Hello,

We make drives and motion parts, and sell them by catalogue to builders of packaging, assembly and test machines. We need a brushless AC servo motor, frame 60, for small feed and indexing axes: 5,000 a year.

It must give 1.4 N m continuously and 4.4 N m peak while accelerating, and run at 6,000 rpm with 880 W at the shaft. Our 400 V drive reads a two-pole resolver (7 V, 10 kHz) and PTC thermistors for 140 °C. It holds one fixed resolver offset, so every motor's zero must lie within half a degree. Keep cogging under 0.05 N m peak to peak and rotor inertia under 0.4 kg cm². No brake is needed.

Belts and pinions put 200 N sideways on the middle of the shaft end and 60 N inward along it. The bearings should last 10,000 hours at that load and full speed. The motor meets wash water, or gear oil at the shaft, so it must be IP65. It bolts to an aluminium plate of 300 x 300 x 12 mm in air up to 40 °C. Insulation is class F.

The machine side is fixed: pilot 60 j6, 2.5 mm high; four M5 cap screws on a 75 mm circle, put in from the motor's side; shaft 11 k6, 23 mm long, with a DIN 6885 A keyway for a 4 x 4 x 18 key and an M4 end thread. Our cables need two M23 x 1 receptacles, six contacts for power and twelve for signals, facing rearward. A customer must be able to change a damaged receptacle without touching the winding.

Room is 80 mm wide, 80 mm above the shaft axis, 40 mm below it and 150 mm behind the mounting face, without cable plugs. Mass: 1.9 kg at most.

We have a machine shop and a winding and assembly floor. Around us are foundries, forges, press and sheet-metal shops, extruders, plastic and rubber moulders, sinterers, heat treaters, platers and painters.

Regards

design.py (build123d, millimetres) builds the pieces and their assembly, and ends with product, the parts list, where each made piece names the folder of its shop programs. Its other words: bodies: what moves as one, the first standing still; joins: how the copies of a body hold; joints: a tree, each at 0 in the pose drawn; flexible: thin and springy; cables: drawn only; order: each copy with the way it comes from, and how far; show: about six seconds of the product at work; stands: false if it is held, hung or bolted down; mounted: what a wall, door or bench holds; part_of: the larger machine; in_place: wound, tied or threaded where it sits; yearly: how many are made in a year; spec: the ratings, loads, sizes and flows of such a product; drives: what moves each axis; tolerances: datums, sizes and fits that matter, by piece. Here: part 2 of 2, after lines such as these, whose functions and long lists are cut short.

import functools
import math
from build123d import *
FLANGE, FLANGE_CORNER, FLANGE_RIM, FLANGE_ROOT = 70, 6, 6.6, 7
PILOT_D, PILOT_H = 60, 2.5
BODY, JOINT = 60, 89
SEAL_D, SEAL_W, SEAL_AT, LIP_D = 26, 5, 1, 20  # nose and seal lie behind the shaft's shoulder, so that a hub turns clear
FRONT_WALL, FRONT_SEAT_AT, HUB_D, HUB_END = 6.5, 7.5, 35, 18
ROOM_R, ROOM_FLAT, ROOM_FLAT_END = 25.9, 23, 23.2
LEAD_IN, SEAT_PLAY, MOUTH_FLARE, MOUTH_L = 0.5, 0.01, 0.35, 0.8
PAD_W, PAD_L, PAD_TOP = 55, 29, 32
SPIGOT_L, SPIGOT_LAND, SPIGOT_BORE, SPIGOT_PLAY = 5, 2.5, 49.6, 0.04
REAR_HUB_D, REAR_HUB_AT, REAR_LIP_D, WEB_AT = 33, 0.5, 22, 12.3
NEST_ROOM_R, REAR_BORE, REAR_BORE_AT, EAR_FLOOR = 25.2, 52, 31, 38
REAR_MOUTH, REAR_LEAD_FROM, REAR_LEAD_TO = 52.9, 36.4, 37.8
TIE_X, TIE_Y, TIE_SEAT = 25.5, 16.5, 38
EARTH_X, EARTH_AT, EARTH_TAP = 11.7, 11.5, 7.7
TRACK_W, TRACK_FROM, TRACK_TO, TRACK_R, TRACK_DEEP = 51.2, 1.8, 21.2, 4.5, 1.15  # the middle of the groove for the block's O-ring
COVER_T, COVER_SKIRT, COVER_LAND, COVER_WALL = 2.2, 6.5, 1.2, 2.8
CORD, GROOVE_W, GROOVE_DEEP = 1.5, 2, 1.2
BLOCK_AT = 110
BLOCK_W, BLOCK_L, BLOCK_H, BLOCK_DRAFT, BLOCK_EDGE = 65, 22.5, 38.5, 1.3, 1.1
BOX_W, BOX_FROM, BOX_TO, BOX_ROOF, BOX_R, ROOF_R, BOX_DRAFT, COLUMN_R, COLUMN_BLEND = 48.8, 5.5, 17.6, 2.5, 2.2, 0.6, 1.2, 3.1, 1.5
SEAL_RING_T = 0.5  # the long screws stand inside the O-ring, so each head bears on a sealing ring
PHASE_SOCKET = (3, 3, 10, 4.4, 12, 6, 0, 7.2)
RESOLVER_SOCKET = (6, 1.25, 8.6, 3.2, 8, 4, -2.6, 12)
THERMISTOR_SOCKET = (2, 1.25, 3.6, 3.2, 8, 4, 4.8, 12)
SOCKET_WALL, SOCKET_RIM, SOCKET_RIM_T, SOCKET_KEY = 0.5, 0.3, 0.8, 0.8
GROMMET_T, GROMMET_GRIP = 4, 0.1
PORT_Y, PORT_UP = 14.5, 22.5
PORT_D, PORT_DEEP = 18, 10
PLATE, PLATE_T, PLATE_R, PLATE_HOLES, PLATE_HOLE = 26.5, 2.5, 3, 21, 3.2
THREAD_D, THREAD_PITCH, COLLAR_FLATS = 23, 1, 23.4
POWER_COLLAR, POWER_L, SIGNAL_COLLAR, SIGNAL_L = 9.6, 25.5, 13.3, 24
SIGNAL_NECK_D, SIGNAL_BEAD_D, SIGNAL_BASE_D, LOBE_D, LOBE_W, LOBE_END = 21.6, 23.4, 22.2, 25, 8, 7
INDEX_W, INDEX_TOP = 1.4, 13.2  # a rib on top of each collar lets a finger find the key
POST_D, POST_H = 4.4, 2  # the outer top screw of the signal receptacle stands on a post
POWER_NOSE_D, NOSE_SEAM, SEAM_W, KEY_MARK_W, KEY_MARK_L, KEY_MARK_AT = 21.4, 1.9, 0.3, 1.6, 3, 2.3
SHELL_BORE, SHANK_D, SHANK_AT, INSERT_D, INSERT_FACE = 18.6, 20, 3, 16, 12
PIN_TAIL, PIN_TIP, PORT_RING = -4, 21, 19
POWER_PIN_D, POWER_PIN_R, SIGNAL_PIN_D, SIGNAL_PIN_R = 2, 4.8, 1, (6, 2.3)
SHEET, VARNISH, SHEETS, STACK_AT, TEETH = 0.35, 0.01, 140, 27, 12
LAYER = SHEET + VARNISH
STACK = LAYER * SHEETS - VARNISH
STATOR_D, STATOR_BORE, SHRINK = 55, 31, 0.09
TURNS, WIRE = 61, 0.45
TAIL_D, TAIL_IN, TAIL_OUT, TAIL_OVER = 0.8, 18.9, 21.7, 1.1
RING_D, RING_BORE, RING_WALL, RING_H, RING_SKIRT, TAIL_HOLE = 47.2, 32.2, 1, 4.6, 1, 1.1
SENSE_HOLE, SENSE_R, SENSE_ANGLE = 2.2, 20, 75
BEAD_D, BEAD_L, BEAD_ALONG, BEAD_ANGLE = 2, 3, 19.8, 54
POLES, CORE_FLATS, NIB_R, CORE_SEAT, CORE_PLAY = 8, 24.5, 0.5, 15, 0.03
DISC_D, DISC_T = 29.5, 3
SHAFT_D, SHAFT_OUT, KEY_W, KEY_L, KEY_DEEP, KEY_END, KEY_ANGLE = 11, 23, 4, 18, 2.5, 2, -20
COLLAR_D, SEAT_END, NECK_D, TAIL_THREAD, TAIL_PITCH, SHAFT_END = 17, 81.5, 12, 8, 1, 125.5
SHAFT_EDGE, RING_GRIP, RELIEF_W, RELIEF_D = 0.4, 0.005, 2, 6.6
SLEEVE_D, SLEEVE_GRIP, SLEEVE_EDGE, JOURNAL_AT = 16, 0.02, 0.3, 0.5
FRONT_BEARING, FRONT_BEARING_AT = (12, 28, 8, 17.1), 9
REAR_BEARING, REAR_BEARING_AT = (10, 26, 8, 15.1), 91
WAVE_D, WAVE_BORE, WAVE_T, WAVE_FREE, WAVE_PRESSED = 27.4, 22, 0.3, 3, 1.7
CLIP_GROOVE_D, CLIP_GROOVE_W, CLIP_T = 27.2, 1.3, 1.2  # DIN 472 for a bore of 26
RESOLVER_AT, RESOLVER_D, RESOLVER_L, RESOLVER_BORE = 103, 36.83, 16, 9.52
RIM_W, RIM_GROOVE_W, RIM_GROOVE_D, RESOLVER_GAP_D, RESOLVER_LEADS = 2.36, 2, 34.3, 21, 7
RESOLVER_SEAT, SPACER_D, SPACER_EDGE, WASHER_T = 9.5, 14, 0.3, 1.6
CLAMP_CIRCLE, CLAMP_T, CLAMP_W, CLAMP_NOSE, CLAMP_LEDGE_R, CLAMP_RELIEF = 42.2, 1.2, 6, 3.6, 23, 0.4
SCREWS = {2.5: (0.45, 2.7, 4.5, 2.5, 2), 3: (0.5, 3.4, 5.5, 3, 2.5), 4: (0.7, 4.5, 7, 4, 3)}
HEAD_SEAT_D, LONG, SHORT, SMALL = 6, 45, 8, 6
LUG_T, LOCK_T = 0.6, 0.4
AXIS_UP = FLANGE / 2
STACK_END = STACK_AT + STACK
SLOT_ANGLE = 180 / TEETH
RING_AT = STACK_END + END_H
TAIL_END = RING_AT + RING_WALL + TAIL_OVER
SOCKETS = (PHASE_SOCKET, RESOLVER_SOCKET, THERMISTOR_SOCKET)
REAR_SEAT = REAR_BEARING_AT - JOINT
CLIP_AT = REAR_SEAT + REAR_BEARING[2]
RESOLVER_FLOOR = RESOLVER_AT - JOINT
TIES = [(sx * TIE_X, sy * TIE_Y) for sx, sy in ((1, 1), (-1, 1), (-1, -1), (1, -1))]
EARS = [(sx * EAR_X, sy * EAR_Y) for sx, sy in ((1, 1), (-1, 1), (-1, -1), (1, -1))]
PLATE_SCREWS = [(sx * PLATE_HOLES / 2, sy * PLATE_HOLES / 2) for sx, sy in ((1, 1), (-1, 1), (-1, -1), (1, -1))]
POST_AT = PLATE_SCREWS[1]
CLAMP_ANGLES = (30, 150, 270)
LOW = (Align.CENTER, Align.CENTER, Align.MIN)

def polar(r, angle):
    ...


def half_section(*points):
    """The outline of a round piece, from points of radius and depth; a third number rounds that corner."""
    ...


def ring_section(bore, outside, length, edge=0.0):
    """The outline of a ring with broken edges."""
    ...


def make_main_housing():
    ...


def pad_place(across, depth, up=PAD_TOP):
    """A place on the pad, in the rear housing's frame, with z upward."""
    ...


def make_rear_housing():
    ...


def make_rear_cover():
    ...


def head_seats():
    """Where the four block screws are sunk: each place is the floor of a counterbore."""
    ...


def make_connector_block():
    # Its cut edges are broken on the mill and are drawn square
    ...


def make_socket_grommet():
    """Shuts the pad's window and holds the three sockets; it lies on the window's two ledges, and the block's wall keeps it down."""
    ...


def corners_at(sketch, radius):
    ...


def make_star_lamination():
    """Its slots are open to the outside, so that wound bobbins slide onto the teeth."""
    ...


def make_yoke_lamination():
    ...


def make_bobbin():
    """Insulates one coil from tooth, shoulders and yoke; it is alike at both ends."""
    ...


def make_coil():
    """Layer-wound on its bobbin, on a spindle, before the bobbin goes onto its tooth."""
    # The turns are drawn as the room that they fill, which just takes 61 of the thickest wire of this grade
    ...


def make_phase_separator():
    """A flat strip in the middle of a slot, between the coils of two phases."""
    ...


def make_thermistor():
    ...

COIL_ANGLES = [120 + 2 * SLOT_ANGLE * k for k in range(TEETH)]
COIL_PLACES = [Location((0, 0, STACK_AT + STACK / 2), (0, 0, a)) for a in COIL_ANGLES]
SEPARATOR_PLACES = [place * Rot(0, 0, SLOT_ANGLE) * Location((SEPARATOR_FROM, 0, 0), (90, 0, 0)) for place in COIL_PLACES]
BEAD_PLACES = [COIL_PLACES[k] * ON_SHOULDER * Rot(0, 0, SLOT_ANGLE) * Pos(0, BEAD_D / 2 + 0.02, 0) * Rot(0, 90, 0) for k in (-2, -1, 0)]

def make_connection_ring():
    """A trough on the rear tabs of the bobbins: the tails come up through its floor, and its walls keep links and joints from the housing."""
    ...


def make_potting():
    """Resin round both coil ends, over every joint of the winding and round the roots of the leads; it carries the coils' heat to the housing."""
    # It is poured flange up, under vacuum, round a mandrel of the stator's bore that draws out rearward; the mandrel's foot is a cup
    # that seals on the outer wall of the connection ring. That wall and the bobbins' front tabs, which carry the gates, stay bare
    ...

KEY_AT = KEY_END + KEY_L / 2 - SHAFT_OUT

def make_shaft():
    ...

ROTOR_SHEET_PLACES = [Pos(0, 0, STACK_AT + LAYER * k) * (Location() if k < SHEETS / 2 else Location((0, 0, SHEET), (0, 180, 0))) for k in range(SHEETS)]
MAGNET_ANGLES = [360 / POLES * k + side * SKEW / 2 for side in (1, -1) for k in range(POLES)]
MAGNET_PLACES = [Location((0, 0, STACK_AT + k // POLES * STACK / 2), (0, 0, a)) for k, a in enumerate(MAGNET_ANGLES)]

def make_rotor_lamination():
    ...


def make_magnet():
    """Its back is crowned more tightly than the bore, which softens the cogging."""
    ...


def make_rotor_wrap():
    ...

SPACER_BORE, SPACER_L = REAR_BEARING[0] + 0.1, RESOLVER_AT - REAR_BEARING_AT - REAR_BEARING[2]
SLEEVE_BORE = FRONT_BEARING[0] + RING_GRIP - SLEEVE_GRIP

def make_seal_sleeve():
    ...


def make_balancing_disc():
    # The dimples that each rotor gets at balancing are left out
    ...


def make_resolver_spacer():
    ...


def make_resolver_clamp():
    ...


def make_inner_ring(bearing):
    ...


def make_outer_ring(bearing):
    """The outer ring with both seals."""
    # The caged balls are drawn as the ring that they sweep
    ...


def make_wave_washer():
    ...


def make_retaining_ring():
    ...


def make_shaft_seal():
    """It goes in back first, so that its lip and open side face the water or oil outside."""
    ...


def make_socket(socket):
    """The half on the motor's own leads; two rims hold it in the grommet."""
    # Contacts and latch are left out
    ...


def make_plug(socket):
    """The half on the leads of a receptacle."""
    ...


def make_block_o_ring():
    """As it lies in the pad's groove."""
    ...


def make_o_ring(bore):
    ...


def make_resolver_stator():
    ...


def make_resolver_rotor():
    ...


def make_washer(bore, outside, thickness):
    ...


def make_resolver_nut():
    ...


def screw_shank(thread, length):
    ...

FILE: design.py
def make_cap_screw(thread, length):
    _, _, head, high, key = SCREWS[thread]
    with BuildPart() as screw:
        revolve(half_section(*screw_shank(thread, length), (head / 2, 0), (head / 2, 0.9 * high), (head / 2 - 0.08 * thread, high), (0, high)), Axis.Z)
        with BuildSketch(Plane.XY.offset(high)):
            RegularPolygon(key / 2, 6, major_radius=False)
        extrude(amount=-0.55 * high, mode=Mode.SUBTRACT)
    return screw.part


def make_button_screw(thread, length):
    head, high, key = 1.9 * thread, 0.55 * thread, 2
    with BuildPart() as screw:
        with BuildSketch(Plane.XZ):
            with BuildLine():
                Polyline((0.4 * key + 0.45, high), (0, high), *screw_shank(thread, length), (head / 2, 0), (head / 2, 0.25))
                RadiusArc((0.4 * key + 0.45, high), (head / 2, 0.25), thread)
            make_face()
        revolve(axis=Axis.Z)
        with BuildSketch(Plane.XY.offset(high)):
            RegularPolygon(key / 2, 6, major_radius=False)
        extrude(amount=-0.65 * high, mode=Mode.SUBTRACT)
    return screw.part


LUG_BARREL, LUG_HIGH = 5.2, 7


def make_earth_lug():
    """A ring terminal whose crimp barrel is bent upright."""
    with BuildPart() as lug:
        with BuildSketch():
            Circle(2.8)
            Rectangle(LUG_BARREL + 1.2, 2.6, align=(Align.MAX, Align.CENTER))
            Circle(1.6, mode=Mode.SUBTRACT)
        extrude(amount=LUG_T)
        with Locations((-LUG_BARREL, 0, LUG_T)):
            Cylinder(1.2, LUG_HIGH - LUG_T, align=LOW)
    return lug.part


def receptacle_body(collar, end):
    """A receptacle's square plate with its O-ring groove, under a collar."""
    tail, groove = PORT_D / 2 - 0.1, (PORT_RING + CORD) / 2
    with BuildPart() as body:
        add(collar)
        with BuildSketch():
            RectangleRounded(PLATE, PLATE, PLATE_R)
        extrude(amount=PLATE_T)
        revolve(half_section((0, -2), (tail - LEAD_IN, -2), (tail, LEAD_IN - 2), (tail, 0), (0, 0)), Axis.Z)
        revolve(ring_section(2 * groove - GROOVE_W, 2 * groove + GROOVE_W, GROOVE_DEEP), Axis.Z, mode=Mode.SUBTRACT)
        revolve(half_section((0, -2), (INSERT_D / 2, -2), (INSERT_D / 2, SHANK_AT), (SHANK_D / 2, SHANK_AT), (SHANK_D / 2, end), (0, end)), Axis.Z, mode=Mode.SUBTRACT)
        with Locations(*PLATE_SCREWS):
            Hole(PLATE_HOLE / 2)
    return body.part


def index_rib(*crest):
    """The rounded rib on top of a collar, from the radius and depth of its crest."""
    root = SHANK_D / 2
    with BuildPart() as rib:
        with BuildSketch(Plane.YZ):
            Polygon((root, crest[-1][1]), *crest[::-1], (root, crest[0][1]), align=None)
        extrude(amount=INDEX_W / 2, both=True)
        fillet([e for side in rib.faces().filter_by(Plane.YZ) for e in side.edges() if all(v.Y > root + 0.1 for v in e.vertices())], 0.4 * INDEX_W)
    return rib.part


def thread_crests(start, count):
    """The M23 x 1 thread that takes the plug's ring nut."""
    # Its turns are drawn as rings
    crest, root = THREAD_D / 2, THREAD_D / 2 - 0.4 * THREAD_PITCH
    return [(r, start + THREAD_PITCH * (k + f)) for k in range(count) for r, f in ((root, 0.1), (crest, 0.6))]


def receptacle_shell(start, *outside):
    end = outside[-1][1]
    with BuildPart() as shell:
        revolve(half_section((SHELL_BORE / 2, SHANK_AT), (SHANK_D / 2, SHANK_AT), (SHANK_D / 2, start), *outside, (SHELL_BORE / 2 + 0.4, end), (SHELL_BORE / 2, end - 0.4)), Axis.Z)
        # The key lets the plug in one way only
        with Locations((0, SHELL_BORE / 2, INSERT_FACE)):
            Box(1.6, 1.2, end - INSERT_FACE - 2, align=LOW)
    return shell.part


def make_power_flange():
    """Four flats on its collar let the screws pass."""
    neck, swell, swell_from, swell_to = 10.8, 12.6, 5.3, 7.3
    with BuildPart() as collar:
        revolve(half_section((0, PLATE_T), (neck, PLATE_T), (neck, swell_from), (swell, swell_to), (swell, POWER_COLLAR), (0, POWER_COLLAR)), Axis.Z)
        Box(COLLAR_FLATS, COLLAR_FLATS, POWER_COLLAR, rotation=(0, 0, 45), align=LOW, mode=Mode.INTERSECT)
        add(index_rib((neck - 0.3, swell_from - 1.5), (INDEX_TOP + 0.3, swell_to + 0.3), (INDEX_TOP + 0.3, POWER_COLLAR)))
    return receptacle_body(collar.part, POWER_COLLAR)


def make_power_shell():
    """Its plain nose has a fine seam, and a dent on top that shows where the key lies."""
    nose, seam = POWER_NOSE_D / 2, POWER_L - NOSE_SEAM
    with BuildPart() as shell:
        add(receptacle_shell(POWER_COLLAR, (11.8, POWER_COLLAR), (11.8, 10), (11.2, 10.2), (11.2, 11.8), (11.8, 11.8), (11.8, 12.4), *thread_crests(12.5, 8), (nose, 20.7),
                             (nose, seam - SEAM_W / 2), (nose - SEAM_W / 2, seam), (nose, seam + SEAM_W / 2), (nose, POWER_L - 0.4), (nose - 0.4, POWER_L)))
        with BuildSketch(Plane.XZ.offset(-nose)):
            with Locations((0, POWER_L - KEY_MARK_AT)):
                SlotOverall(KEY_MARK_L, KEY_MARK_W, rotation=90)
        extrude(amount=0.4, mode=Mode.SUBTRACT)
    return shell.part


def make_signal_flange():
    """Four lobes stand between the screws and brace a slim neck with two beads."""
    base, neck, bead, lobe = SIGNAL_BASE_D / 2, SIGNAL_NECK_D / 2, SIGNAL_BEAD_D / 2, LOBE_D / 2
    with BuildPart() as collar:
        with BuildSketch(Plane.XY.offset(PLATE_T)) as lobes:
            Rectangle(2 * LOBE_D, LOBE_W)
            Rectangle(LOBE_W, 2 * LOBE_D)
            Circle(lobe, mode=Mode.INTERSECT)
            fillet(corners_at(lobes, lobe), 0.5)
        extrude(amount=LOBE_END - PLATE_T)
        revolve(half_section((base, LOBE_END), (LOBE_D, LOBE_END), (lobe, LOBE_END - 0.4)), Axis.Z, mode=Mode.SUBTRACT)
        revolve(half_section((0, PLATE_T), (base, PLATE_T), (base, LOBE_END), (neck, 8.3), (bead, 8.7), (bead, 9), (neck, 9.3), (neck, 10.8), (bead, 11.1), (bead, 11.4),
                             (neck, 12.6), (neck, SIGNAL_COLLAR), (0, SIGNAL_COLLAR)), Axis.Z)
        add(index_rib((INDEX_TOP, PLATE_T), (INDEX_TOP, LOBE_END - 0.5)))
        with Locations((*POST_AT, PLATE_T)):
            Cylinder(POST_D / 2, POST_H, align=LOW)
    return receptacle_body(collar.part, SIGNAL_COLLAR)


def make_signal_shell():
    neck = SIGNAL_NECK_D / 2
    return receptacle_shell(SIGNAL_COLLAR, (neck, SIGNAL_COLLAR), (neck, 15.4), *thread_crests(15.7, 8), (neck, SIGNAL_L))


# In the order of the marks on an M23 power insert of 5 + PE: 1, 2, earth, 4, 5, 6
POWER_PINS = [polar(POWER_PIN_R, 270 + 60 * k) for k in range(6)]
SIGNAL_PINS = [polar(SIGNAL_PIN_R[0], 270 + 40 * k) for k in range(9)] + [polar(SIGNAL_PIN_R[1], 90 + 120 * k) for k in range(3)]


def make_insert(pins, pin_d):
    with BuildPart() as insert:
        revolve(half_section((0, -2), (INSERT_D / 2, -2), (INSERT_D / 2, SHANK_AT), (SHELL_BORE / 2, SHANK_AT), (SHELL_BORE / 2, INSERT_FACE), (0, INSERT_FACE)), Axis.Z)
        with Locations(*pins):
            Hole(pin_d / 2)
    return insert.part


def make_contact(pin_d):
    """A pin with its crimp barrel."""
    r = pin_d / 2
    with BuildPart() as contact:
        revolve(half_section((0, PIN_TAIL), (r + 0.3, PIN_TAIL), (r + 0.3, -2), (r, -2), (r, PIN_TIP - r), (r / 2, PIN_TIP), (0, PIN_TIP)), Axis.Z)
    return contact.part


# ---------------------------------------------------------------- places

MOTOR = Plane((0, 0, AXIS_UP), x_dir=(0, -1, 0), z_dir=(-1, 0, 0)).location
ROTOR = MOTOR * Rot(0, 0, KEY_ANGLE)
REAR = MOTOR * Pos(0, 0, JOINT)
BLOCK = Pos(-BLOCK_AT, 0, AXIS_UP + PAD_TOP)
PORT_AXIS = PAD_TOP + PORT_UP
POWER, SIGNAL = (MOTOR * Pos(side * PORT_Y, PORT_AXIS, BLOCK_AT) for side in (1, -1))
CLAMP_PLACES = [MOTOR * Location((*polar(CLAMP_CIRCLE / 2, a), RESOLVER_AT + RIM_W), (0, 0, a)) for a in CLAMP_ANGLES]
EARTH = REAR * pad_place(EARTH_X, EARTH_AT) * Rot(0, 0, 180)
SOCKET_PLACES = {socket: REAR * pad_place(*socket[-2:], PAD_TOP - GROMMET_T) for socket in SOCKETS}
RESOLVER_END = RESOLVER_AT + RESOLVER_L


# ---------------------------------------------------------------- wiring

# Depths run from the flange face. The leads of stator and resolver have 40 of slack, which lies in the pocket round the rear hub and is not drawn
SENSE_D, SENSE_SPREAD = 0.9, 1.4  # the thermistor's leads, insulated for 2.5 kV against the winding, and their angle off the middle of their hole
LINK_D, LINK_AT, PHASE_AT, SENSE_AT = 0.8, RING_AT + RING_WALL + 0.45, TAIL_END + 0.9, RING_AT - SENSE_D / 2
FRONT_ROW, REAR_ROW, LOOP_UP = JOINT + 10.2, JOINT + 11.3, 59
PHASE_DROPS = (10.3, 12.1, 18.6)
EARTH_LOOP_UP, EARTH_FRONT = 62.5, JOINT + 5
# The first three coils begin the phases W, U and V
PHASE_PINS, THERMISTOR_PINS, RESOLVER_PINS, EARTH_PIN = (5, 0, 1), (3, 2), (1, 11, 0, 10, 8, 7), 2
PHASE_COLOURS, RESOLVER_COLOURS = ("black", "grey", "brown"), ("#e08a8a", "#dcd8b0", "red", "black", "yellow", "blue")
UP, DOWN, REARWARD = (0, 1, 0), (0, -1, 0), (0, 0, 1)


def station(at, way):
    """A point of a lead and the way that it runs there, both brought from the motor's frame into the product's."""
    x, y, depth = Vector(way).normalized()
    return ["stator", [-at[2], -at[0], AXIS_UP + at[1]], [-depth, -x, y]]


def lead(d, colour, *stations):
    return {"d": d, "finish": f"{colour} plastic", "through": [station(*s) for s in stations]}


def round_at(r, angle, depth, turning=1):
    return (*polar(r, angle), depth), (*polar(turning, angle + 90), 0)


def link(coil, steps, end_r, colour):
    """A sleeved wire on the floor of the connection ring, from a coil's inner tail round to a tail of a later coil."""
    return lead(LINK_D, colour, *[round_at(TAIL_IN + (end_r - TAIL_IN) * k / steps, COIL_ANGLES[coil] + 2 * SLOT_ANGLE * k, LINK_AT) for k in range(steps + 1)])


def pole(socket, k, top=False):
    """Where a lead enters a socket from below, or leaves its plug."""
    poles, pitch, _, _, high, grip, across, depth = socket
    return (across + pitch * ((poles - 1) / 2 - k), PAD_TOP - GROMMET_T + (high + grip if top else -SOCKET_RIM_T), JOINT + depth), UP


def phase_lead(coil, colour):
    """Crimped to a coil's tail, it lies in the ring under resin until it leaves at the top for its socket."""
    r, (end, _) = TAIL_OUT - coil * (TAIL_OUT - TAIL_IN) / 2, pole(PHASE_SOCKET, coil)
    up = math.sqrt(r**2 - end[0] ** 2)
    turn = math.degrees(math.atan2(up, end[0])) + SLOT_ANGLE
    return lead(1.3, colour, round_at(TAIL_OUT, COIL_ANGLES[coil], PHASE_AT, -1), round_at(r, turn, PHASE_AT, -1), ((end[0], up, JOINT + 1.5), REARWARD), (end, UP))


def bead_end(k, side):
    return tuple((BEAD_PLACES[k] * Pos(0, 0, side * BEAD_L / 2)).position)


def bead_link(k):
    """From one bead over the coil's end to the next."""
    over = round_at(SENSE_R, COIL_ANGLES[k - 1], SENSE_AT)
    return lead(SENSE_D, "white", (bead_end(k, 1), over[1]), over, (bead_end(k + 1, -1), over[1]))


def thermistor_lead(k):
    """From an end of the chain of beads through the ring's floor to its socket."""
    x, y = polar(SENSE_R, SENSE_ANGLE + SENSE_SPREAD * (2 * k - 1))
    back = [(bead_end(2, 1), (1, 1, 0)), *[round_at(TAIL_OUT + 1.1, a, SENSE_AT, -1) for a in (COIL_ANGLES[0], COIL_ANGLES[-1])], ((*polar(TAIL_OUT, SENSE_ANGLE + 1), SENSE_AT - 0.15), DOWN)]
    return lead(SENSE_D, "white", *(back if k else [(bead_end(0, -1), (0, 1, 1))]), ((x, y, RING_AT + RING_WALL), REARWARD), ((x, y, JOINT + 5), REARWARD), pole(THERMISTOR_SOCKET, k))


def resolver_lead(k, colour):
    (x, high, row), _ = end = pole(RESOLVER_SOCKET, k)
    back, y = RESOLVER_AT + RESOLVER_LEADS, math.sqrt((RESOLVER_D / 2) ** 2 - x**2)
    return lead(0.9, colour, ((x, y, back), UP), ((x, (y + high) / 2, (back + row) / 2), (0, 0.1, -1)), end)


def barrel(port_x, pin):
    return (port_x + pin[0], PORT_AXIS + pin[1], BLOCK_AT + PIN_TAIL), REARWARD


def pigtail(d, colour, start, row, port_x, pin, drop_x=None):
    """From a plug over under the block's roof and down to a contact: the slack lets the plug reach its socket while the block is held above the pad."""
    (x, _, start_row), _ = start
    end, turn_r = Vector(barrel(port_x, pin)[0][:2]), BLOCK_AT + PIN_TAIL - row
    drop = Vector(end.X if drop_x is None else drop_x, max(LOOP_UP, end.Y + turn_r + 0.1))
    way, span = (end - drop).normalized(), drop.X - x
    turn = end - way * turn_r
    return lead(d, colour, start, ((x, drop.Y, (start_row + 2 * row) / 3), UP), ((x + span / 2, drop.Y + 0.25 * abs(span) + 0.8, row), (span, 0, 0)),
                ((drop.X, drop.Y, row), DOWN), ((turn.X, turn.Y, row), tuple(way)), barrel(port_x, pin))


def earth_lead():
    """From the lug up the block's side bay, and in a loop under the roof to its contact: the slack lets the block be held beside or above the lug's screw."""
    end, lug_x, depth, bay = barrel(PORT_Y, POWER_PINS[EARTH_PIN]), EARTH_X + LUG_BARREL, JOINT + EARTH_AT, BOX_W / 2 - 2
    rise, drop = Vector(lug_x, EARTH_LOOP_UP, EARTH_FRONT), Vector(bay - 1, EARTH_LOOP_UP, depth + 1)
    crown = (rise + drop) / 2 + Vector(UP) * (drop - rise).length / 2
    return lead(1.5, "#8fbf26", ((lug_x, PAD_TOP + LUG_HIGH, depth), UP), ((bay, (PAD_TOP + LUG_HIGH + rise.Y) / 2, depth), UP),
                (tuple(rise), UP), (tuple(crown), tuple(drop - rise)), (tuple(drop), DOWN), end)


# ---------------------------------------------------------------- product


def copies(name, count):
    return [f"{name}-{k + 1}" for k in range(count)]


def put(names, way, travel):
    return {"put": [names] if isinstance(names, str) else names, "from": way, "travel": travel}


def outward(angle):
    """The way out from the motor's axis, in the product's frame."""
    x, y = polar(1, angle)
    return [0, -x, y]


def bought(name, finish, **more):
    return {"bought": name, "finish": finish, **more}


FRONT, BACK, ABOVE, BELOW = [1, 0, 0], [-1, 0, 0], [0, 0, 1], [0, 0, -1]
STAR_SHEETS, YOKE_SHEETS, ROTOR_SHEETS = (copies(f"{stack} lamination", SHEETS) for stack in ("Stator star", "Stator yoke", "Rotor"))
BOBBINS, COILS, SEPARATORS = (copies(name, TEETH) for name in ("Coil bobbin", "Stator coil", "Phase separator"))
MAGNETS, BEADS = copies("Rotor magnet", 2 * POLES), copies("Thermistor", 3)
SOCKET_COPIES, PLUG_COPIES = ([f"{lead} {half}-1" for lead in ("Phase", "Resolver", "Thermistor")] for half in ("socket", "plug"))
POWER_UNIT = ["Power connector flange-1", "Power connector shell-1", "Power connector insert-1", *copies("Power contact", len(POWER_PINS))]
SIGNAL_UNIT = ["Signal connector flange-1", "Signal connector shell-1", "Signal connector insert-1", *copies("Signal contact", len(SIGNAL_PINS))]
POWER_NAME = "M23 x 1 flange receptacle, 5 + PE, 630 V 20 A, IP67"
SIGNAL_NAME = "M23 x 1 flange receptacle, 12 contacts, 160 V 7 A, IP67"
RESOLVER_NAME = "frameless brushless resolver, size 15, two poles, 7 V 10 kHz, ratio 0.5"
PHASE_PAIR, SIGNAL_PAIR = "pitch 3, keyed and latched, 600 V 8 A, 150 C", "pitch 1.25, keyed and latched, 50 V 1 A, 150 C"
BLACK = "#26262a paint"

if __name__ == "__main__":
    star_sheet, yoke_sheet, rotor_sheet = make_star_lamination(), make_yoke_lamination(), make_rotor_lamination()
    magnet, disc, clamp = make_magnet(), make_balancing_disc(), make_resolver_clamp()
    long_screw, short_screw, small_screw, cover_screw = make_cap_screw(3, LONG), make_cap_screw(3, SHORT), make_cap_screw(2.5, SMALL), make_button_screw(3, SHORT)
    power_pin, signal_pin, port_ring = make_contact(POWER_PIN_D), make_contact(SIGNAL_PIN_D), make_o_ring(PORT_RING)
    assembly = Compound(children=[
        MOTOR * make_main_housing(),  # Main housing-1
        REAR * make_rear_housing(),  # Rear housing-1
        REAR * Pos(0, 0, EAR_FLOOR) * make_rear_cover(),  # Rear cover-1
        BLOCK * make_connector_block(),  # Connector block-1
        *[MOTOR * Pos(0, 0, STACK_AT + LAYER * k) * star_sheet for k in range(SHEETS)],  # Stator star lamination
        *[MOTOR * Pos(0, 0, STACK_AT + LAYER * k) * yoke_sheet for k in range(SHEETS)],  # Stator yoke lamination
        *[MOTOR * place * make_bobbin() for place in COIL_PLACES],  # Coil bobbin
        *[MOTOR * place * make_phase_separator() for place in SEPARATOR_PLACES],  # Phase separator
        *[MOTOR * place * make_coil() for place in COIL_PLACES],  # Stator coil
        *[MOTOR * place * make_thermistor() for place in BEAD_PLACES],  # Thermistor
        MOTOR * Pos(0, 0, RING_AT) * make_connection_ring(),  # Connection ring-1
        MOTOR * make_potting(),  # Stator potting-1
        ROTOR * make_shaft(),  # Shaft-1
        ROTOR * make_seal_sleeve(),  # Seal sleeve-1
        *[ROTOR * place * rotor_sheet for place in ROTOR_SHEET_PLACES],  # Rotor lamination
        *[ROTOR * place * magnet for place in MAGNET_PLACES],  # Rotor magnet
        ROTOR * make_rotor_wrap(),  # Rotor wrap-1
        *[ROTOR * Pos(0, 0, at) * disc for at in (STACK_AT - DISC_T, STACK_END)],  # Balancing disc
        ROTOR * Pos(0, 0, FRONT_BEARING_AT) * make_inner_ring(FRONT_BEARING),  # Front bearing inner ring-1

        MOTOR * Pos(0, 0, FRONT_BEARING_AT) * make_outer_ring(FRONT_BEARING),  # Front bearing outer ring-1
        ROTOR * Pos(0, 0, REAR_BEARING_AT) * make_inner_ring(REAR_BEARING),  # Rear bearing inner ring-1
        MOTOR * Pos(0, 0, REAR_BEARING_AT) * make_outer_ring(REAR_BEARING),  # Rear bearing outer ring-1
        MOTOR * Pos(0, 0, (FRONT_SEAT_AT + FRONT_BEARING_AT) / 2) * make_wave_washer(),  # Wave washer-1
        REAR * Pos(0, 0, CLIP_AT + CLIP_GROOVE_W - CLIP_T) * make_retaining_ring(),  # Retaining ring-1
        MOTOR * Location((0, 0, SEAL_AT + SEAL_W), (180, 0, 0)) * make_shaft_seal(),  # Shaft seal-1
        ROTOR * Pos(0, 0, RESOLVER_AT - SPACER_L) * make_resolver_spacer(),  # Resolver spacer-1
        ROTOR * Pos(0, 0, RESOLVER_AT) * make_resolver_rotor(),  # Resolver rotor-1
        MOTOR * Pos(0, 0, RESOLVER_AT) * make_resolver_stator(),  # Resolver stator-1
        ROTOR * Pos(0, 0, RESOLVER_END) * make_washer(8.4, 16, WASHER_T),  # Resolver washer-1
        ROTOR * Pos(0, 0, RESOLVER_END + WASHER_T) * make_resolver_nut(),  # Resolver nut, thread lock-1
        *[place * clamp for place in CLAMP_PLACES],  # Resolver clamp
        *[place * Pos(0, 0, CLAMP_T) * small_screw for place in CLAMP_PLACES],  # Clamp screw, thread lock
        REAR * Pos(0, 0, SPIGOT_LAND + GROOVE_W / 2 - SPIGOT_L) * make_o_ring(STATOR_D - 2 * CORD),  # Housing O-ring-1
        REAR * Pos(0, 0, EAR_FLOOR - COVER_SKIRT + COVER_LAND + GROOVE_W / 2) * make_o_ring(REAR_BORE - 2 * CORD),  # Cover O-ring-1
        *[REAR * Pos(x, y, TIE_SEAT) * long_screw for x, y in TIES],  # Housing screw
        *[REAR * Pos(x, y, EAR_FLOOR + COVER_T) * cover_screw for x, y in EARS],  # Cover screw, thread lock
        REAR * make_block_o_ring(),  # Block O-ring-1
        *[BLOCK * Pos(seat) * make_washer(3.2, 5.5, SEAL_RING_T) for seat in head_seats()[:2]],  # Sealing ring
        *[BLOCK * Pos(seat) * Pos(0, 0, SEAL_RING_T) * long_screw for seat in head_seats()[:2]],  # Block screw
        *[BLOCK * Pos(seat) * short_screw for seat in head_seats()[2:]],  # Foot screw, thread lock
        REAR * make_socket_grommet(),  # Socket grommet-1
        SOCKET_PLACES[PHASE_SOCKET] * make_socket(PHASE_SOCKET),  # Phase socket-1
        SOCKET_PLACES[PHASE_SOCKET] * make_plug(PHASE_SOCKET),  # Phase plug-1
        SOCKET_PLACES[RESOLVER_SOCKET] * make_socket(RESOLVER_SOCKET),  # Resolver socket-1
        SOCKET_PLACES[RESOLVER_SOCKET] * make_plug(RESOLVER_SOCKET),  # Resolver plug-1
        SOCKET_PLACES[THERMISTOR_SOCKET] * make_socket(THERMISTOR_SOCKET),  # Thermistor socket-1
        SOCKET_PLACES[THERMISTOR_SOCKET] * make_plug(THERMISTOR_SOCKET),  # Thermistor plug-1
        EARTH * make_earth_lug(),  # Earth lug-1
        EARTH * Pos(0, 0, LUG_T) * make_washer(3.2, 6, LOCK_T),  # Earth spring washer-1
        EARTH * Pos(0, 0, LUG_T + LOCK_T) * short_screw,  # Earth screw-1
        POWER * make_power_flange(),  # Power connector flange-1
        POWER * make_power_shell(),  # Power connector shell-1
        POWER * make_insert(POWER_PINS, POWER_PIN_D),  # Power connector insert-1
        *[POWER * Pos(pin) * power_pin for pin in POWER_PINS],  # Power contact
        SIGNAL * make_signal_flange(),  # Signal connector flange-1
        SIGNAL * make_signal_shell(),  # Signal connector shell-1
        SIGNAL * make_insert(SIGNAL_PINS, SIGNAL_PIN_D),  # Signal connector insert-1
        *[SIGNAL * Pos(pin) * signal_pin for pin in SIGNAL_PINS],  # Signal contact
        *[port * Pos(0, 0, GROOVE_DEEP / 2) * port_ring for port in (POWER, SIGNAL)],  # Connector O-ring
        *[port * Pos(*at, PLATE_T) * short_screw for port in (POWER, SIGNAL) for at in PLATE_SCREWS if port is POWER or at != POST_AT],  # Connector screw, thread lock
        SIGNAL * Pos(*POST_AT, PLATE_T + POST_H) * make_cap_screw(3, SHORT + POST_H),  # Post screw, thread lock-1
    ])

product = {
    "name": "AC servo motor",
    "yearly": 5000,
    "pieces": {
        "Main housing": {"folder": "main_housing", "material": "aluminium A380", "finish": BLACK},
        "Rear housing": {"folder": "rear_housing", "material": "aluminium A380", "finish": BLACK},
        "Rear cover": {"folder": "rear_cover", "material": "aluminium A380", "finish": BLACK},
        "Connector block": {"folder": "connector_block", "material": "aluminium A380", "finish": BLACK},
        "Socket grommet": {"folder": "socket_grommet", "material": "silicone", "finish": "#b5482e rubber"},
        "Stator star lamination": {"folder": "star_lamination", "material": "electrical steel M270-35A", "finish": "steel"},
        "Stator yoke lamination": {"folder": "yoke_lamination", "material": "electrical steel M270-35A", "finish": "steel"},
        # Bobbins and ring are the winding's class F insulation; PPS is flame-retardant (UL 94 V0) by nature
        "Coil bobbin": {"folder": "coil_bobbin", "material": "PPS-GF40", "finish": "#e6dfc8 plastic"},
        "Connection ring": {"folder": "connection_ring", "material": "PPS-GF40", "finish": "#e6dfc8 plastic"},
        # The separator's grade is DMD of class F (155 C): PET film between two resin-saturated PET fleeces; plain class B film will not do
        "Phase separator": {"folder": "phase_separator", "material": "PET", "finish": "white plastic", "flexible": True},
        "Shaft": {"folder": "shaft", "material": "steel C45", "finish": "steel"},
        "Seal sleeve": {"folder": "seal_sleeve", "material": "bearing steel 100Cr6", "finish": "steel"},
        "Rotor lamination": {"folder": "rotor_lamination", "material": "electrical steel M270-35A", "finish": "steel"},
        "Balancing disc": {"folder": "balancing_disc", "material": "aluminium 6061-T6", "finish": "aluminium"},
        "Resolver spacer": {"folder": "resolver_spacer", "material": "free-cutting steel 11SMnPb30", "finish": "steel"},
        "Resolver clamp": {"folder": "resolver_clamp", "material": "stainless spring steel 301", "finish": "steel"},
        # Only wire, resin and tape are bought: the maker winds the coils, pours the potting and winds the wrap
        "Stator coil": bought(f"enamelled copper winding wire {WIRE} mm, grade 2, class 200, 8 m for {TURNS} turns", "copper", material="copper", grams=11.1),
        "Thermistor": bought("PTC thermistor bead of a sleeved triplet, 140 C, DIN 44082", "blue plastic", material="ceramic", grams=0.03),
        "Stator potting": bought("two-part epoxy potting resin, class F, 1 W/mK", "#7a3b1e plastic", material="epoxy resin", grams=28),
        "Rotor magnet": bought("NdFeB segment magnet N48SH, 9 x 2.6 x 25.2, nickel-plated", "chrome", material="neodymium iron boron", grams=4),
        "Rotor wrap": bought("glass-fibre banding tape in epoxy, class F", "#b9a56a plastic", material="glass fibre tape", grams=2),
        # Both bearings are sealed, with C3 clearance and grease for 150 C
        "Front bearing inner ring": {"bought": "BEARING 6001", "grams": 6},
        "Front bearing outer ring": {"bought": "BEARING 6001", "grams": 16},
        "Rear bearing inner ring": {"bought": "BEARING 6000", "grams": 5},
        "Rear bearing outer ring": {"bought": "BEARING 6000", "grams": 14},
        "Wave washer": bought(f"wave spring washer for a 28 bearing, {WAVE_BORE} x {WAVE_D} x {WAVE_T}, free height {WAVE_FREE}, 55 N at {WAVE_PRESSED}", "blackened steel", material="spring steel", grams=0.5, flexible=True),
        "Retaining ring": bought("internal circlip DIN 472 26 x 1.2", "blackened steel", material="spring steel", grams=1.6, flexible=True),
        "Shaft seal": bought("radial shaft seal DIN 3760 A 16 x 26 x 5, FKM, stainless spring", "#5a3528 rubber", material="rubber FKM", grams=3.6),
        "Resolver stator": bought(RESOLVER_NAME, "steel", material="steel", grams=55),
        "Resolver rotor": bought(RESOLVER_NAME, "steel", material="steel", grams=22),
        "Resolver washer": {"bought": "ISO7089 M8"},
        "Resolver nut, thread lock": {"bought": "ISO4035 M8x1"},
        "Clamp screw, thread lock": {"bought": "ISO4762 M2.5x6"},
        "Housing O-ring": {"bought": "ORING 52x1.5", "material": "rubber FKM"},
        "Cover O-ring": {"bought": "ORING 49x1.5", "material": "rubber FKM"},
        "Connector O-ring": {"bought": "ORING 19x1.5", "material": "rubber FKM"},
        "Block O-ring": bought("O-ring 40 x 1.5, FKM", "black rubber", material="rubber FKM", grams=0.4),
        "Sealing ring": bought("soft aluminium sealing ring for M3, 3.2 x 5.5 x 0.5", "aluminium", material="aluminium", grams=0.02),
        "Housing screw": bought("ISO4762 M3x45", BLACK),
        "Cover screw, thread lock": bought("ISO7380 M3x8", BLACK),
        "Block screw": bought("ISO4762 M3x45", BLACK),
        "Foot screw, thread lock": bought("ISO4762 M3x8", BLACK),
        "Connector screw, thread lock": bought("ISO4762 M3x8", BLACK),
        "Post screw, thread lock": bought("ISO4762 M3x10", BLACK),
        "Phase socket": bought(f"wire-to-wire socket, 3 poles, {PHASE_PAIR}", "black plastic", material="PA6-GF30 V0", grams=0.9),
        "Phase plug": bought(f"wire-to-wire plug, 3 poles, {PHASE_PAIR}", "black plastic", material="PA6-GF30 V0", grams=0.8),
        "Resolver socket": bought(f"wire-to-wire socket, 6 poles, {SIGNAL_PAIR}", "white plastic", material="PA6-GF30 V0", grams=0.3),
        "Resolver plug": bought(f"wire-to-wire plug, 6 poles, {SIGNAL_PAIR}", "white plastic", material="PA6-GF30 V0", grams=0.3),
        "Thermistor socket": bought(f"wire-to-wire socket, 2 poles, {SIGNAL_PAIR}", "white plastic", material="PA6-GF30 V0", grams=0.15),
        "Thermistor plug": bought(f"wire-to-wire plug, 2 poles, {SIGNAL_PAIR}", "white plastic", material="PA6-GF30 V0", grams=0.15),
        "Earth lug": bought("crimp ring terminal M3, 0.75 mm2, upright barrel, tinned", "zinc steel", material="copper", grams=0.4),
        "Earth spring washer": bought("serrated lock washer DIN 6798 A for M3, 3.2 x 6 x 0.4", "zinc steel", material="spring steel", grams=0.05),
        "Earth screw": {"bought": "ISO4762 M3x8"},
        "Power connector flange": bought(POWER_NAME, BLACK, material="zinc", grams=12.5),
        "Power connector shell": bought(POWER_NAME, "#d8d6c8 nickel", material="brass", grams=18),
        "Power connector insert": bought(POWER_NAME, "orange plastic", material="PA6-GF30", grams=4),
        "Power contact": bought(POWER_NAME, "brass", material="brass", grams=0.7),
        "Signal connector flange": bought(SIGNAL_NAME, BLACK, material="zinc", grams=14.5),
        "Signal connector shell": bought(SIGNAL_NAME, "#d8d6c8 nickel", material="brass", grams=15),
        "Signal connector insert": bought(SIGNAL_NAME, "green plastic", material="PA6-GF30", grams=4),
        "Signal contact": bought(SIGNAL_NAME, "brass", material="brass", grams=0.2),
    },
    "bodies": {
        "stator": ["Main housing-1"],
        "rotor": ["Shaft-1", "Seal sleeve-1", *ROTOR_SHEETS, *MAGNETS, "Rotor wrap-1", *copies("Balancing disc", 2), "Front bearing inner ring-1", "Rear bearing inner ring-1",
                  "Resolver spacer-1", "Resolver rotor-1", "Resolver washer-1", "Resolver nut, thread lock-1"],
    },
    "joins": [
        # All stacks are baked together by the bonding varnish on their strip
        *[[a, b, "glue"] for sheets in (STAR_SHEETS, YOKE_SHEETS, ROTOR_SHEETS) for a, b in zip(sheets, sheets[1:])],
        # The teeth are bonded in the yoke's notches with class F epoxy; the housing's shrink then takes up most of their play
        *[[star, yoke, "glue"] for star, yoke in zip(STAR_SHEETS, YOKE_SHEETS)],
        *[[sheet, "Main housing-1", "press"] for sheet in YOKE_SHEETS],
        *[[coil, bobbin, "tie"] for coil, bobbin in zip(COILS, BOBBINS)],
        *[[name, "Stator potting-1", "glue"] for name in (*BOBBINS, *COILS, *SEPARATORS, *BEADS, "Connection ring-1", "Main housing-1")],
        *[[name, "Shaft-1", "glue"] for name in (*ROTOR_SHEETS, *copies("Balancing disc", 2))],
        # Each magnet is also bonded to a flat of the core, which takes its torque; only its bonds to disc and wrap are listed
        *[[magnet, f"Balancing disc-{k // POLES + 1}", "glue"] for k, magnet in enumerate(MAGNETS)],
        *[[magnet, "Rotor wrap-1", "glue"] for magnet in MAGNETS],
        ["Front bearing inner ring-1", "Shaft-1", "press"],
        ["Rear bearing inner ring-1", "Shaft-1", "press"],
        ["Shaft seal-1", "Main housing-1", "press"],
        ["Seal sleeve-1", "Shaft-1", "press"],
        ["Socket grommet-1", "Rear housing-1", "press"],
        *[[plug, socket, "press"] for plug, socket in zip(PLUG_COPIES, SOCKET_COPIES)],
    ],
    "joints": [{"name": "shaft", "type": "hinge", "on": "stator", "moves": "rotor", "at": [0, 0, AXIS_UP], "axis": [1, 0, 0]}],
    # 244 turns a phase give 39.6 V at 1000 rpm, 0.65 N m an ampere, and 6.6 ohms and 11 mH between lines, all cold; cogging is 0.03 N m, peak to peak
    "drives": [{"joint": "shaft", "by": ["Stator potting-1", "Rotor wrap-1"], "rated": 1.4, "peak": 4.4, "speed": 36000, "brake": False}],
    # All rails come from the drive in its cabinet, which also holds the stop circuit:
    #   U, V, W, 250 V, 2.2 A (7.2 A peak; warm 2.4 and 7.8): power contacts 1, 2, 6, leads of 0.5 mm2, phase plug, four coils in series a phase, star point
    #   protective earth: power contact 3, the insert's earth contact, lead of 0.75 mm2, lug on the bare pad; contacts 4 and 5 are spare for a brake
    #   resolver excitation, 7 V 10 kHz 50 mA, and its sine and cosine, 3.5 V: six signal contacts, leads of 0.14 mm2, resolver plug
    #   thermistor input, 2.5 V 1 mA: two signal contacts, leads of 0.14 mm2, thermistor plug, three beads in series, one on each phase
    "cables": [
        *[link(k, 3, TAIL_OUT, PHASE_COLOURS[k % 3]) for k in range(TEETH - 3)],
        *[link(k, 1, TAIL_IN, "yellow") for k in (TEETH - 3, TEETH - 2)],
        *[phase_lead(*wire) for wire in enumerate(PHASE_COLOURS)],
        *[bead_link(k) for k in range(2)],
        *[thermistor_lead(k) for k in range(2)],
        *[resolver_lead(*wire) for wire in enumerate(RESOLVER_COLOURS)],
        *[pigtail(1.3, PHASE_COLOURS[k], pole(PHASE_SOCKET, k, top=True), FRONT_ROW, PORT_Y, POWER_PINS[pin], PHASE_DROPS[k]) for k, pin in enumerate(PHASE_PINS)],
        *[pigtail(SENSE_D, "white", pole(THERMISTOR_SOCKET, k, top=True), REAR_ROW + 0.7, -PORT_Y, SIGNAL_PINS[pin]) for k, pin in enumerate(THERMISTOR_PINS)],
        *[pigtail(0.9, RESOLVER_COLOURS[k], pole(RESOLVER_SOCKET, k, top=True), REAR_ROW, -PORT_Y, SIGNAL_PINS[pin]) for k, pin in enumerate(RESOLVER_PINS)],
        earth_lead(),
    ],
    "order": [
        put("Main housing-1", ABOVE, 100),
        {"group": "wound stator", "steps": [
            *[put(sheet, BACK, 5) for sheet in STAR_SHEETS],
            # Each bobbin is wound on a spindle and pushed onto its tooth from outside; the yoke then shuts the slots
            *[step for k, angle in enumerate(COIL_ANGLES) for step in (
                {"group": f"wound bobbin {k + 1}", "steps": [put(BOBBINS[k], outward(angle), 10), {"put": [COILS[k]], "in_place": "wound"}]},
                put(f"@wound bobbin {k + 1}", outward(angle), 12))],
            {"group": "yoke stack", "steps": [put(sheet, BACK, 5) for sheet in YOKE_SHEETS]},
            put("@yoke stack", BACK, 62),
            put(SEPARATORS, BACK, 62),
            put(BEADS, BACK, 10),
            # Links, star point and leads are joined in the ring and tested before the stator goes in
            put("Connection ring-1", BACK, 10),
        ]},
        # It meets nothing before its shoulder at any angle; the mandrel, keyed to the bobbins' tabs and pinned to the housing's screw holes, puts the leads on top
        put("@wound stator", BACK, 75),
        {"put": ["Stator potting-1"], "in_place": "poured"},
        put("Wave washer-1", BACK, 90),
        {"group": "rotor", "steps": [
            put("Shaft-1", ABOVE, 30),
            put("Balancing disc-1", BACK, 105),
            {"group": "front half stack", "steps": [put(sheet, BACK, 5) for sheet in ROTOR_SHEETS[:SHEETS // 2]]},
            put("@front half stack", BACK, 100),
            {"group": "rear half stack", "steps": [put(sheet, BACK, 5) for sheet in ROTOR_SHEETS[SHEETS // 2:]]},
            put("@rear half stack", BACK, 80),
            *[put(magnet, outward(KEY_ANGLE + a), 10) for magnet, a in zip(MAGNETS, MAGNET_ANGLES)],
            put("Balancing disc-2", BACK, 55),
            {"put": ["Rotor wrap-1"], "in_place": "wound"},
            put(["Front bearing inner ring-1", "Front bearing outer ring-1"], FRONT, 45),
            put("Seal sleeve-1", FRONT, 35),
            {"group": "rear end", "steps": [
                put("Rear housing-1", ABOVE, 70),
                put(["Rear bearing inner ring-1", "Rear bearing outer ring-1"], BACK, 45),
                put("Retaining ring-1", BACK, 40),
                put("Housing O-ring-1", FRONT, 10),
            ]},
            # The rear bearing is pressed on by its inner ring, while the shaft stands on the anvil with its output end
            put("@rear end", BACK, 50),
        ]},
        # A fixture guides the rotor against the magnets' pull; the two sockets of the stator are drawn up through the window before the spigot enters
        put("@rotor", BACK, 120),
        put(copies("Housing screw", 4), BACK, 55),
        put("Resolver spacer-1", BACK, 40),
        put("Resolver rotor-1", BACK, 35),
        put("Resolver washer-1", BACK, 20),
        put("Resolver nut, thread lock-1", BACK, 20),
        put("Resolver stator-1", BACK, 35),
        *[{"put": [name], "path": [[0, -polar(1.05, a)[0], polar(1.05, a)[1]], [-35, 0, 0]]} for name, a in zip(copies("Resolver clamp", 3), CLAMP_ANGLES)],
        # Zeroing, before the nut and these screws are tightened: 1.9 A of direct current from U to V and W holds the shaft on a pole;
        # the resolver's rotor is turned near to the sine's null and locked, then its stator to the null within 0.25 degrees, cosine positive
        put(copies("Clamp screw, thread lock", 3), BACK, 40),
        {"group": "sockets", "steps": [put("Socket grommet-1", ABOVE, 10), put(SOCKET_COPIES, BELOW, 15)]},
        put("@sockets", ABOVE, 15),
        put("Block O-ring-1", ABOVE, 25),
        # Both receptacles are wired on the bench; their plugs and the lug pass through the block's ports
        # The lug is screwed down with the block held aside, and then the plugs are fitted with the block held above the pad
        put("Earth lug-1", ABOVE, 15),
        put("Earth spring washer-1", ABOVE, 15),
        put("Earth screw-1", ABOVE, 20),
        put(PLUG_COPIES, ABOVE, 15),
        put("Connector block-1", ABOVE, 25),
        put(copies("Sealing ring", 2), ABOVE, 10),
        put(copies("Block screw", 2), ABOVE, 55),
        put(copies("Foot screw, thread lock", 2), ABOVE, 55),
        {"group": "power connector", "steps": [put(POWER_UNIT, BACK, 10), put("Connector O-ring-1", FRONT, 10)]},
        put("@power connector", BACK, 35),
        {"group": "signal connector", "steps": [put(SIGNAL_UNIT, BACK, 10), put("Connector O-ring-2", FRONT, 10)]},
        put("@signal connector", BACK, 35),
        put([*copies("Connector screw, thread lock", 7), "Post screw, thread lock-1"], BACK, 35),
        {"group": "cover", "steps": [put("Rear cover-1", BACK, 10), put("Cover O-ring-1", FRONT, 10)]},
        put("@cover", BACK, 20),
        put(copies("Cover screw, thread lock", 4), BACK, 20),
        put("Shaft seal-1", FRONT, 35),
    ],
    "show": [
        {"move": {"shaft": 90}, "seconds": 0.7},
        {"move": {"shaft": 180}, "seconds": 0.7},
        {"move": {"shaft": 1260}, "seconds": 2.6, "steady": True},
        {"move": {"shaft": 0}, "seconds": 2},
    ],
    "tolerances": {
        # Pilot j6, within the run-out of IEC 60072-1
        "Main housing": {"general": "ISO 2768-mK", "datums": [[FLANGE / 2 - 2, 0, 0], [FRONT_BEARING[1] / 2, 0, HUB_END - 4]], "features": [
            {"at": [*polar(PILOT_D / 2, 45), -1], "size": [-0.007, 0.012], "position": 0.04, "ra": 1.6},
            {"at": [SEAL_D / 2, 0, SEAL_AT + SEAL_W / 2], "size": "H8", "position": 0.05, "ra": 1.6},
            {"at": [FRONT_BEARING[1] / 2, 0, HUB_END - 4], "size": [-0.01, 0.005], "position": 0.03, "ra": 0.8},  # 28 +0.015, about H6
            {"at": [STATOR_D / 2, 0, STACK_AT + STACK / 2], "size": "H6", "position": 0.03, "ra": 1.6},
            {"at": [0, -(ROOM_R + STATOR_D / 2) / 2, STACK_AT], "place": 0.1},
            {"at": [BODY / 2 - 1, 0, JOINT], "place": 0.05}]},
        # Bearing seat and resolver nest are bored in one pass, and run true to the spigot
        "Rear housing": {"general": "ISO 2768-mK", "datums": [[BODY / 2 - 1, 0, 0], [(STATOR_D - SPIGOT_PLAY) / 2, 0, 1.5 - SPIGOT_L]], "features": [
            {"at": [(STATOR_D - SPIGOT_PLAY) / 2, 0, 1.5 - SPIGOT_L], "size": [0, 0.02], "ra": 1.6},
            {"at": [REAR_BEARING[1] / 2, 0, REAR_SEAT + REAR_BEARING[2] / 2], "size": [-0.015, 0], "position": 0.03, "ra": 0.8},  # 26 -0.005 to +0.01, about J6
            {"at": [RESOLVER_D / 2 + SEAT_PLAY, 0, RESOLVER_FLOOR + 1], "size": "H7", "position": 0.03, "ra": 1.6},
            {"at": [REAR_BORE / 2, 0, REAR_LEAD_FROM - 2], "size": "H8", "ra": 1.6},
            {"at": [REAR_LIP_D / 2 + 1, 0, REAR_SEAT], "place": 0.05},
            {"at": [RESOLVER_D / 2 - 2, 0, RESOLVER_FLOOR], "place": 0.05},
            {"at": [0, PAD_TOP - TRACK_DEEP, TRACK_TO], "place": 0.03}]},
        "Rear cover": {"general": "ISO 2768-mK", "features": [{"at": [(REAR_BORE - SPIGOT_PLAY) / 2, 0, -1], "size": "h8", "ra": 1.6}]},
        # The shaft end is k6, whose band starts at 0.001, and the keyway N9
        "Shaft": {"general": "ISO 2768-mK", "features": [
            {"at": [SHAFT_D / 2, 0, -SHAFT_OUT / 2], "size": [0, 0.012], "position": 0.02, "ra": 0.8},
            *[{"at": [side * KEY_W / 2, (SHAFT_D - KEY_DEEP) / 2 - 0.4, KEY_AT], "place": 0.016} for side in (-1, 1)],
            {"at": [(FRONT_BEARING[0] + RING_GRIP) / 2, 0, FRONT_BEARING_AT + 4], "size": [-0.004, 0.004], "position": 0.01, "ra": 0.4},  # 12 k5
            {"at": [(REAR_BEARING[0] + RING_GRIP) / 2, 0, REAR_BEARING_AT + 4], "size": [-0.004, 0.002], "position": 0.01, "ra": 0.4},  # 10 k5
            {"at": [(CORE_SEAT - CORE_PLAY) / 2, 0, STACK_AT + STACK / 2], "size": "h7", "position": 0.02, "ra": 1.6},
            {"at": [RESOLVER_SEAT / 2, 0, RESOLVER_AT + RESOLVER_L / 2], "size": "h6", "position": 0.02, "ra": 0.8},
            {"at": [COLLAR_D / 2 - 1.5, 0, FRONT_BEARING_AT + FRONT_BEARING[2]], "place": 0.05},
            {"at": [NECK_D / 2 - 0.5, 0, REAR_BEARING_AT], "place": 0.05}]},
        "Seal sleeve": {"general": "ISO 2768-fH", "features": [
            {"at": [SLEEVE_BORE / 2, 0, FRONT_BEARING_AT / 2], "size": "js5", "ra": 0.8},
            {"at": [SLEEVE_D / 2, 0, FRONT_BEARING_AT / 2], "size": "h8", "position": 0.02, "ra": 0.4}]},
        "Stator yoke lamination": {"features": [{"at": [(STATOR_D + SHRINK) / 2, 0, SHEET / 2], "size": [-0.01, 0.005]}]},
        "Rotor lamination": {"features": [{"at": [CORE_SEAT / 2, 0, SHEET / 2], "size": [0, 0.06]}]},
    },
    "stands": False,
    "mounted": ["Main housing-1"],
    "part_of": "machine axis",
    "spec": {
        "size": [SHAFT_OUT + BLOCK_AT + POWER_L, FLANGE, AXIS_UP + PAD_TOP + BLOCK_H],
        "grams": 1500,
        "volts": 250,
        "watts": 880,  # at the shaft
        "ip": 65,
        "rpm": 6000,
        "mates": [["Main housing-1", "PCD 75"], ["Shaft-1", "M4"]],
        "loads": [
            {"on": "Shaft-1", "newtons": 200, "way": [0, 0, -1], "at": [SHAFT_OUT / 2, 0, AXIS_UP]},
            {"on": "Shaft-1", "newtons": 60, "way": [-1, 0, 0], "at": [SHAFT_OUT, 0, AXIS_UP]},
            {"joint": "shaft", "newton_metres": 4.4},
        ],
    },
}
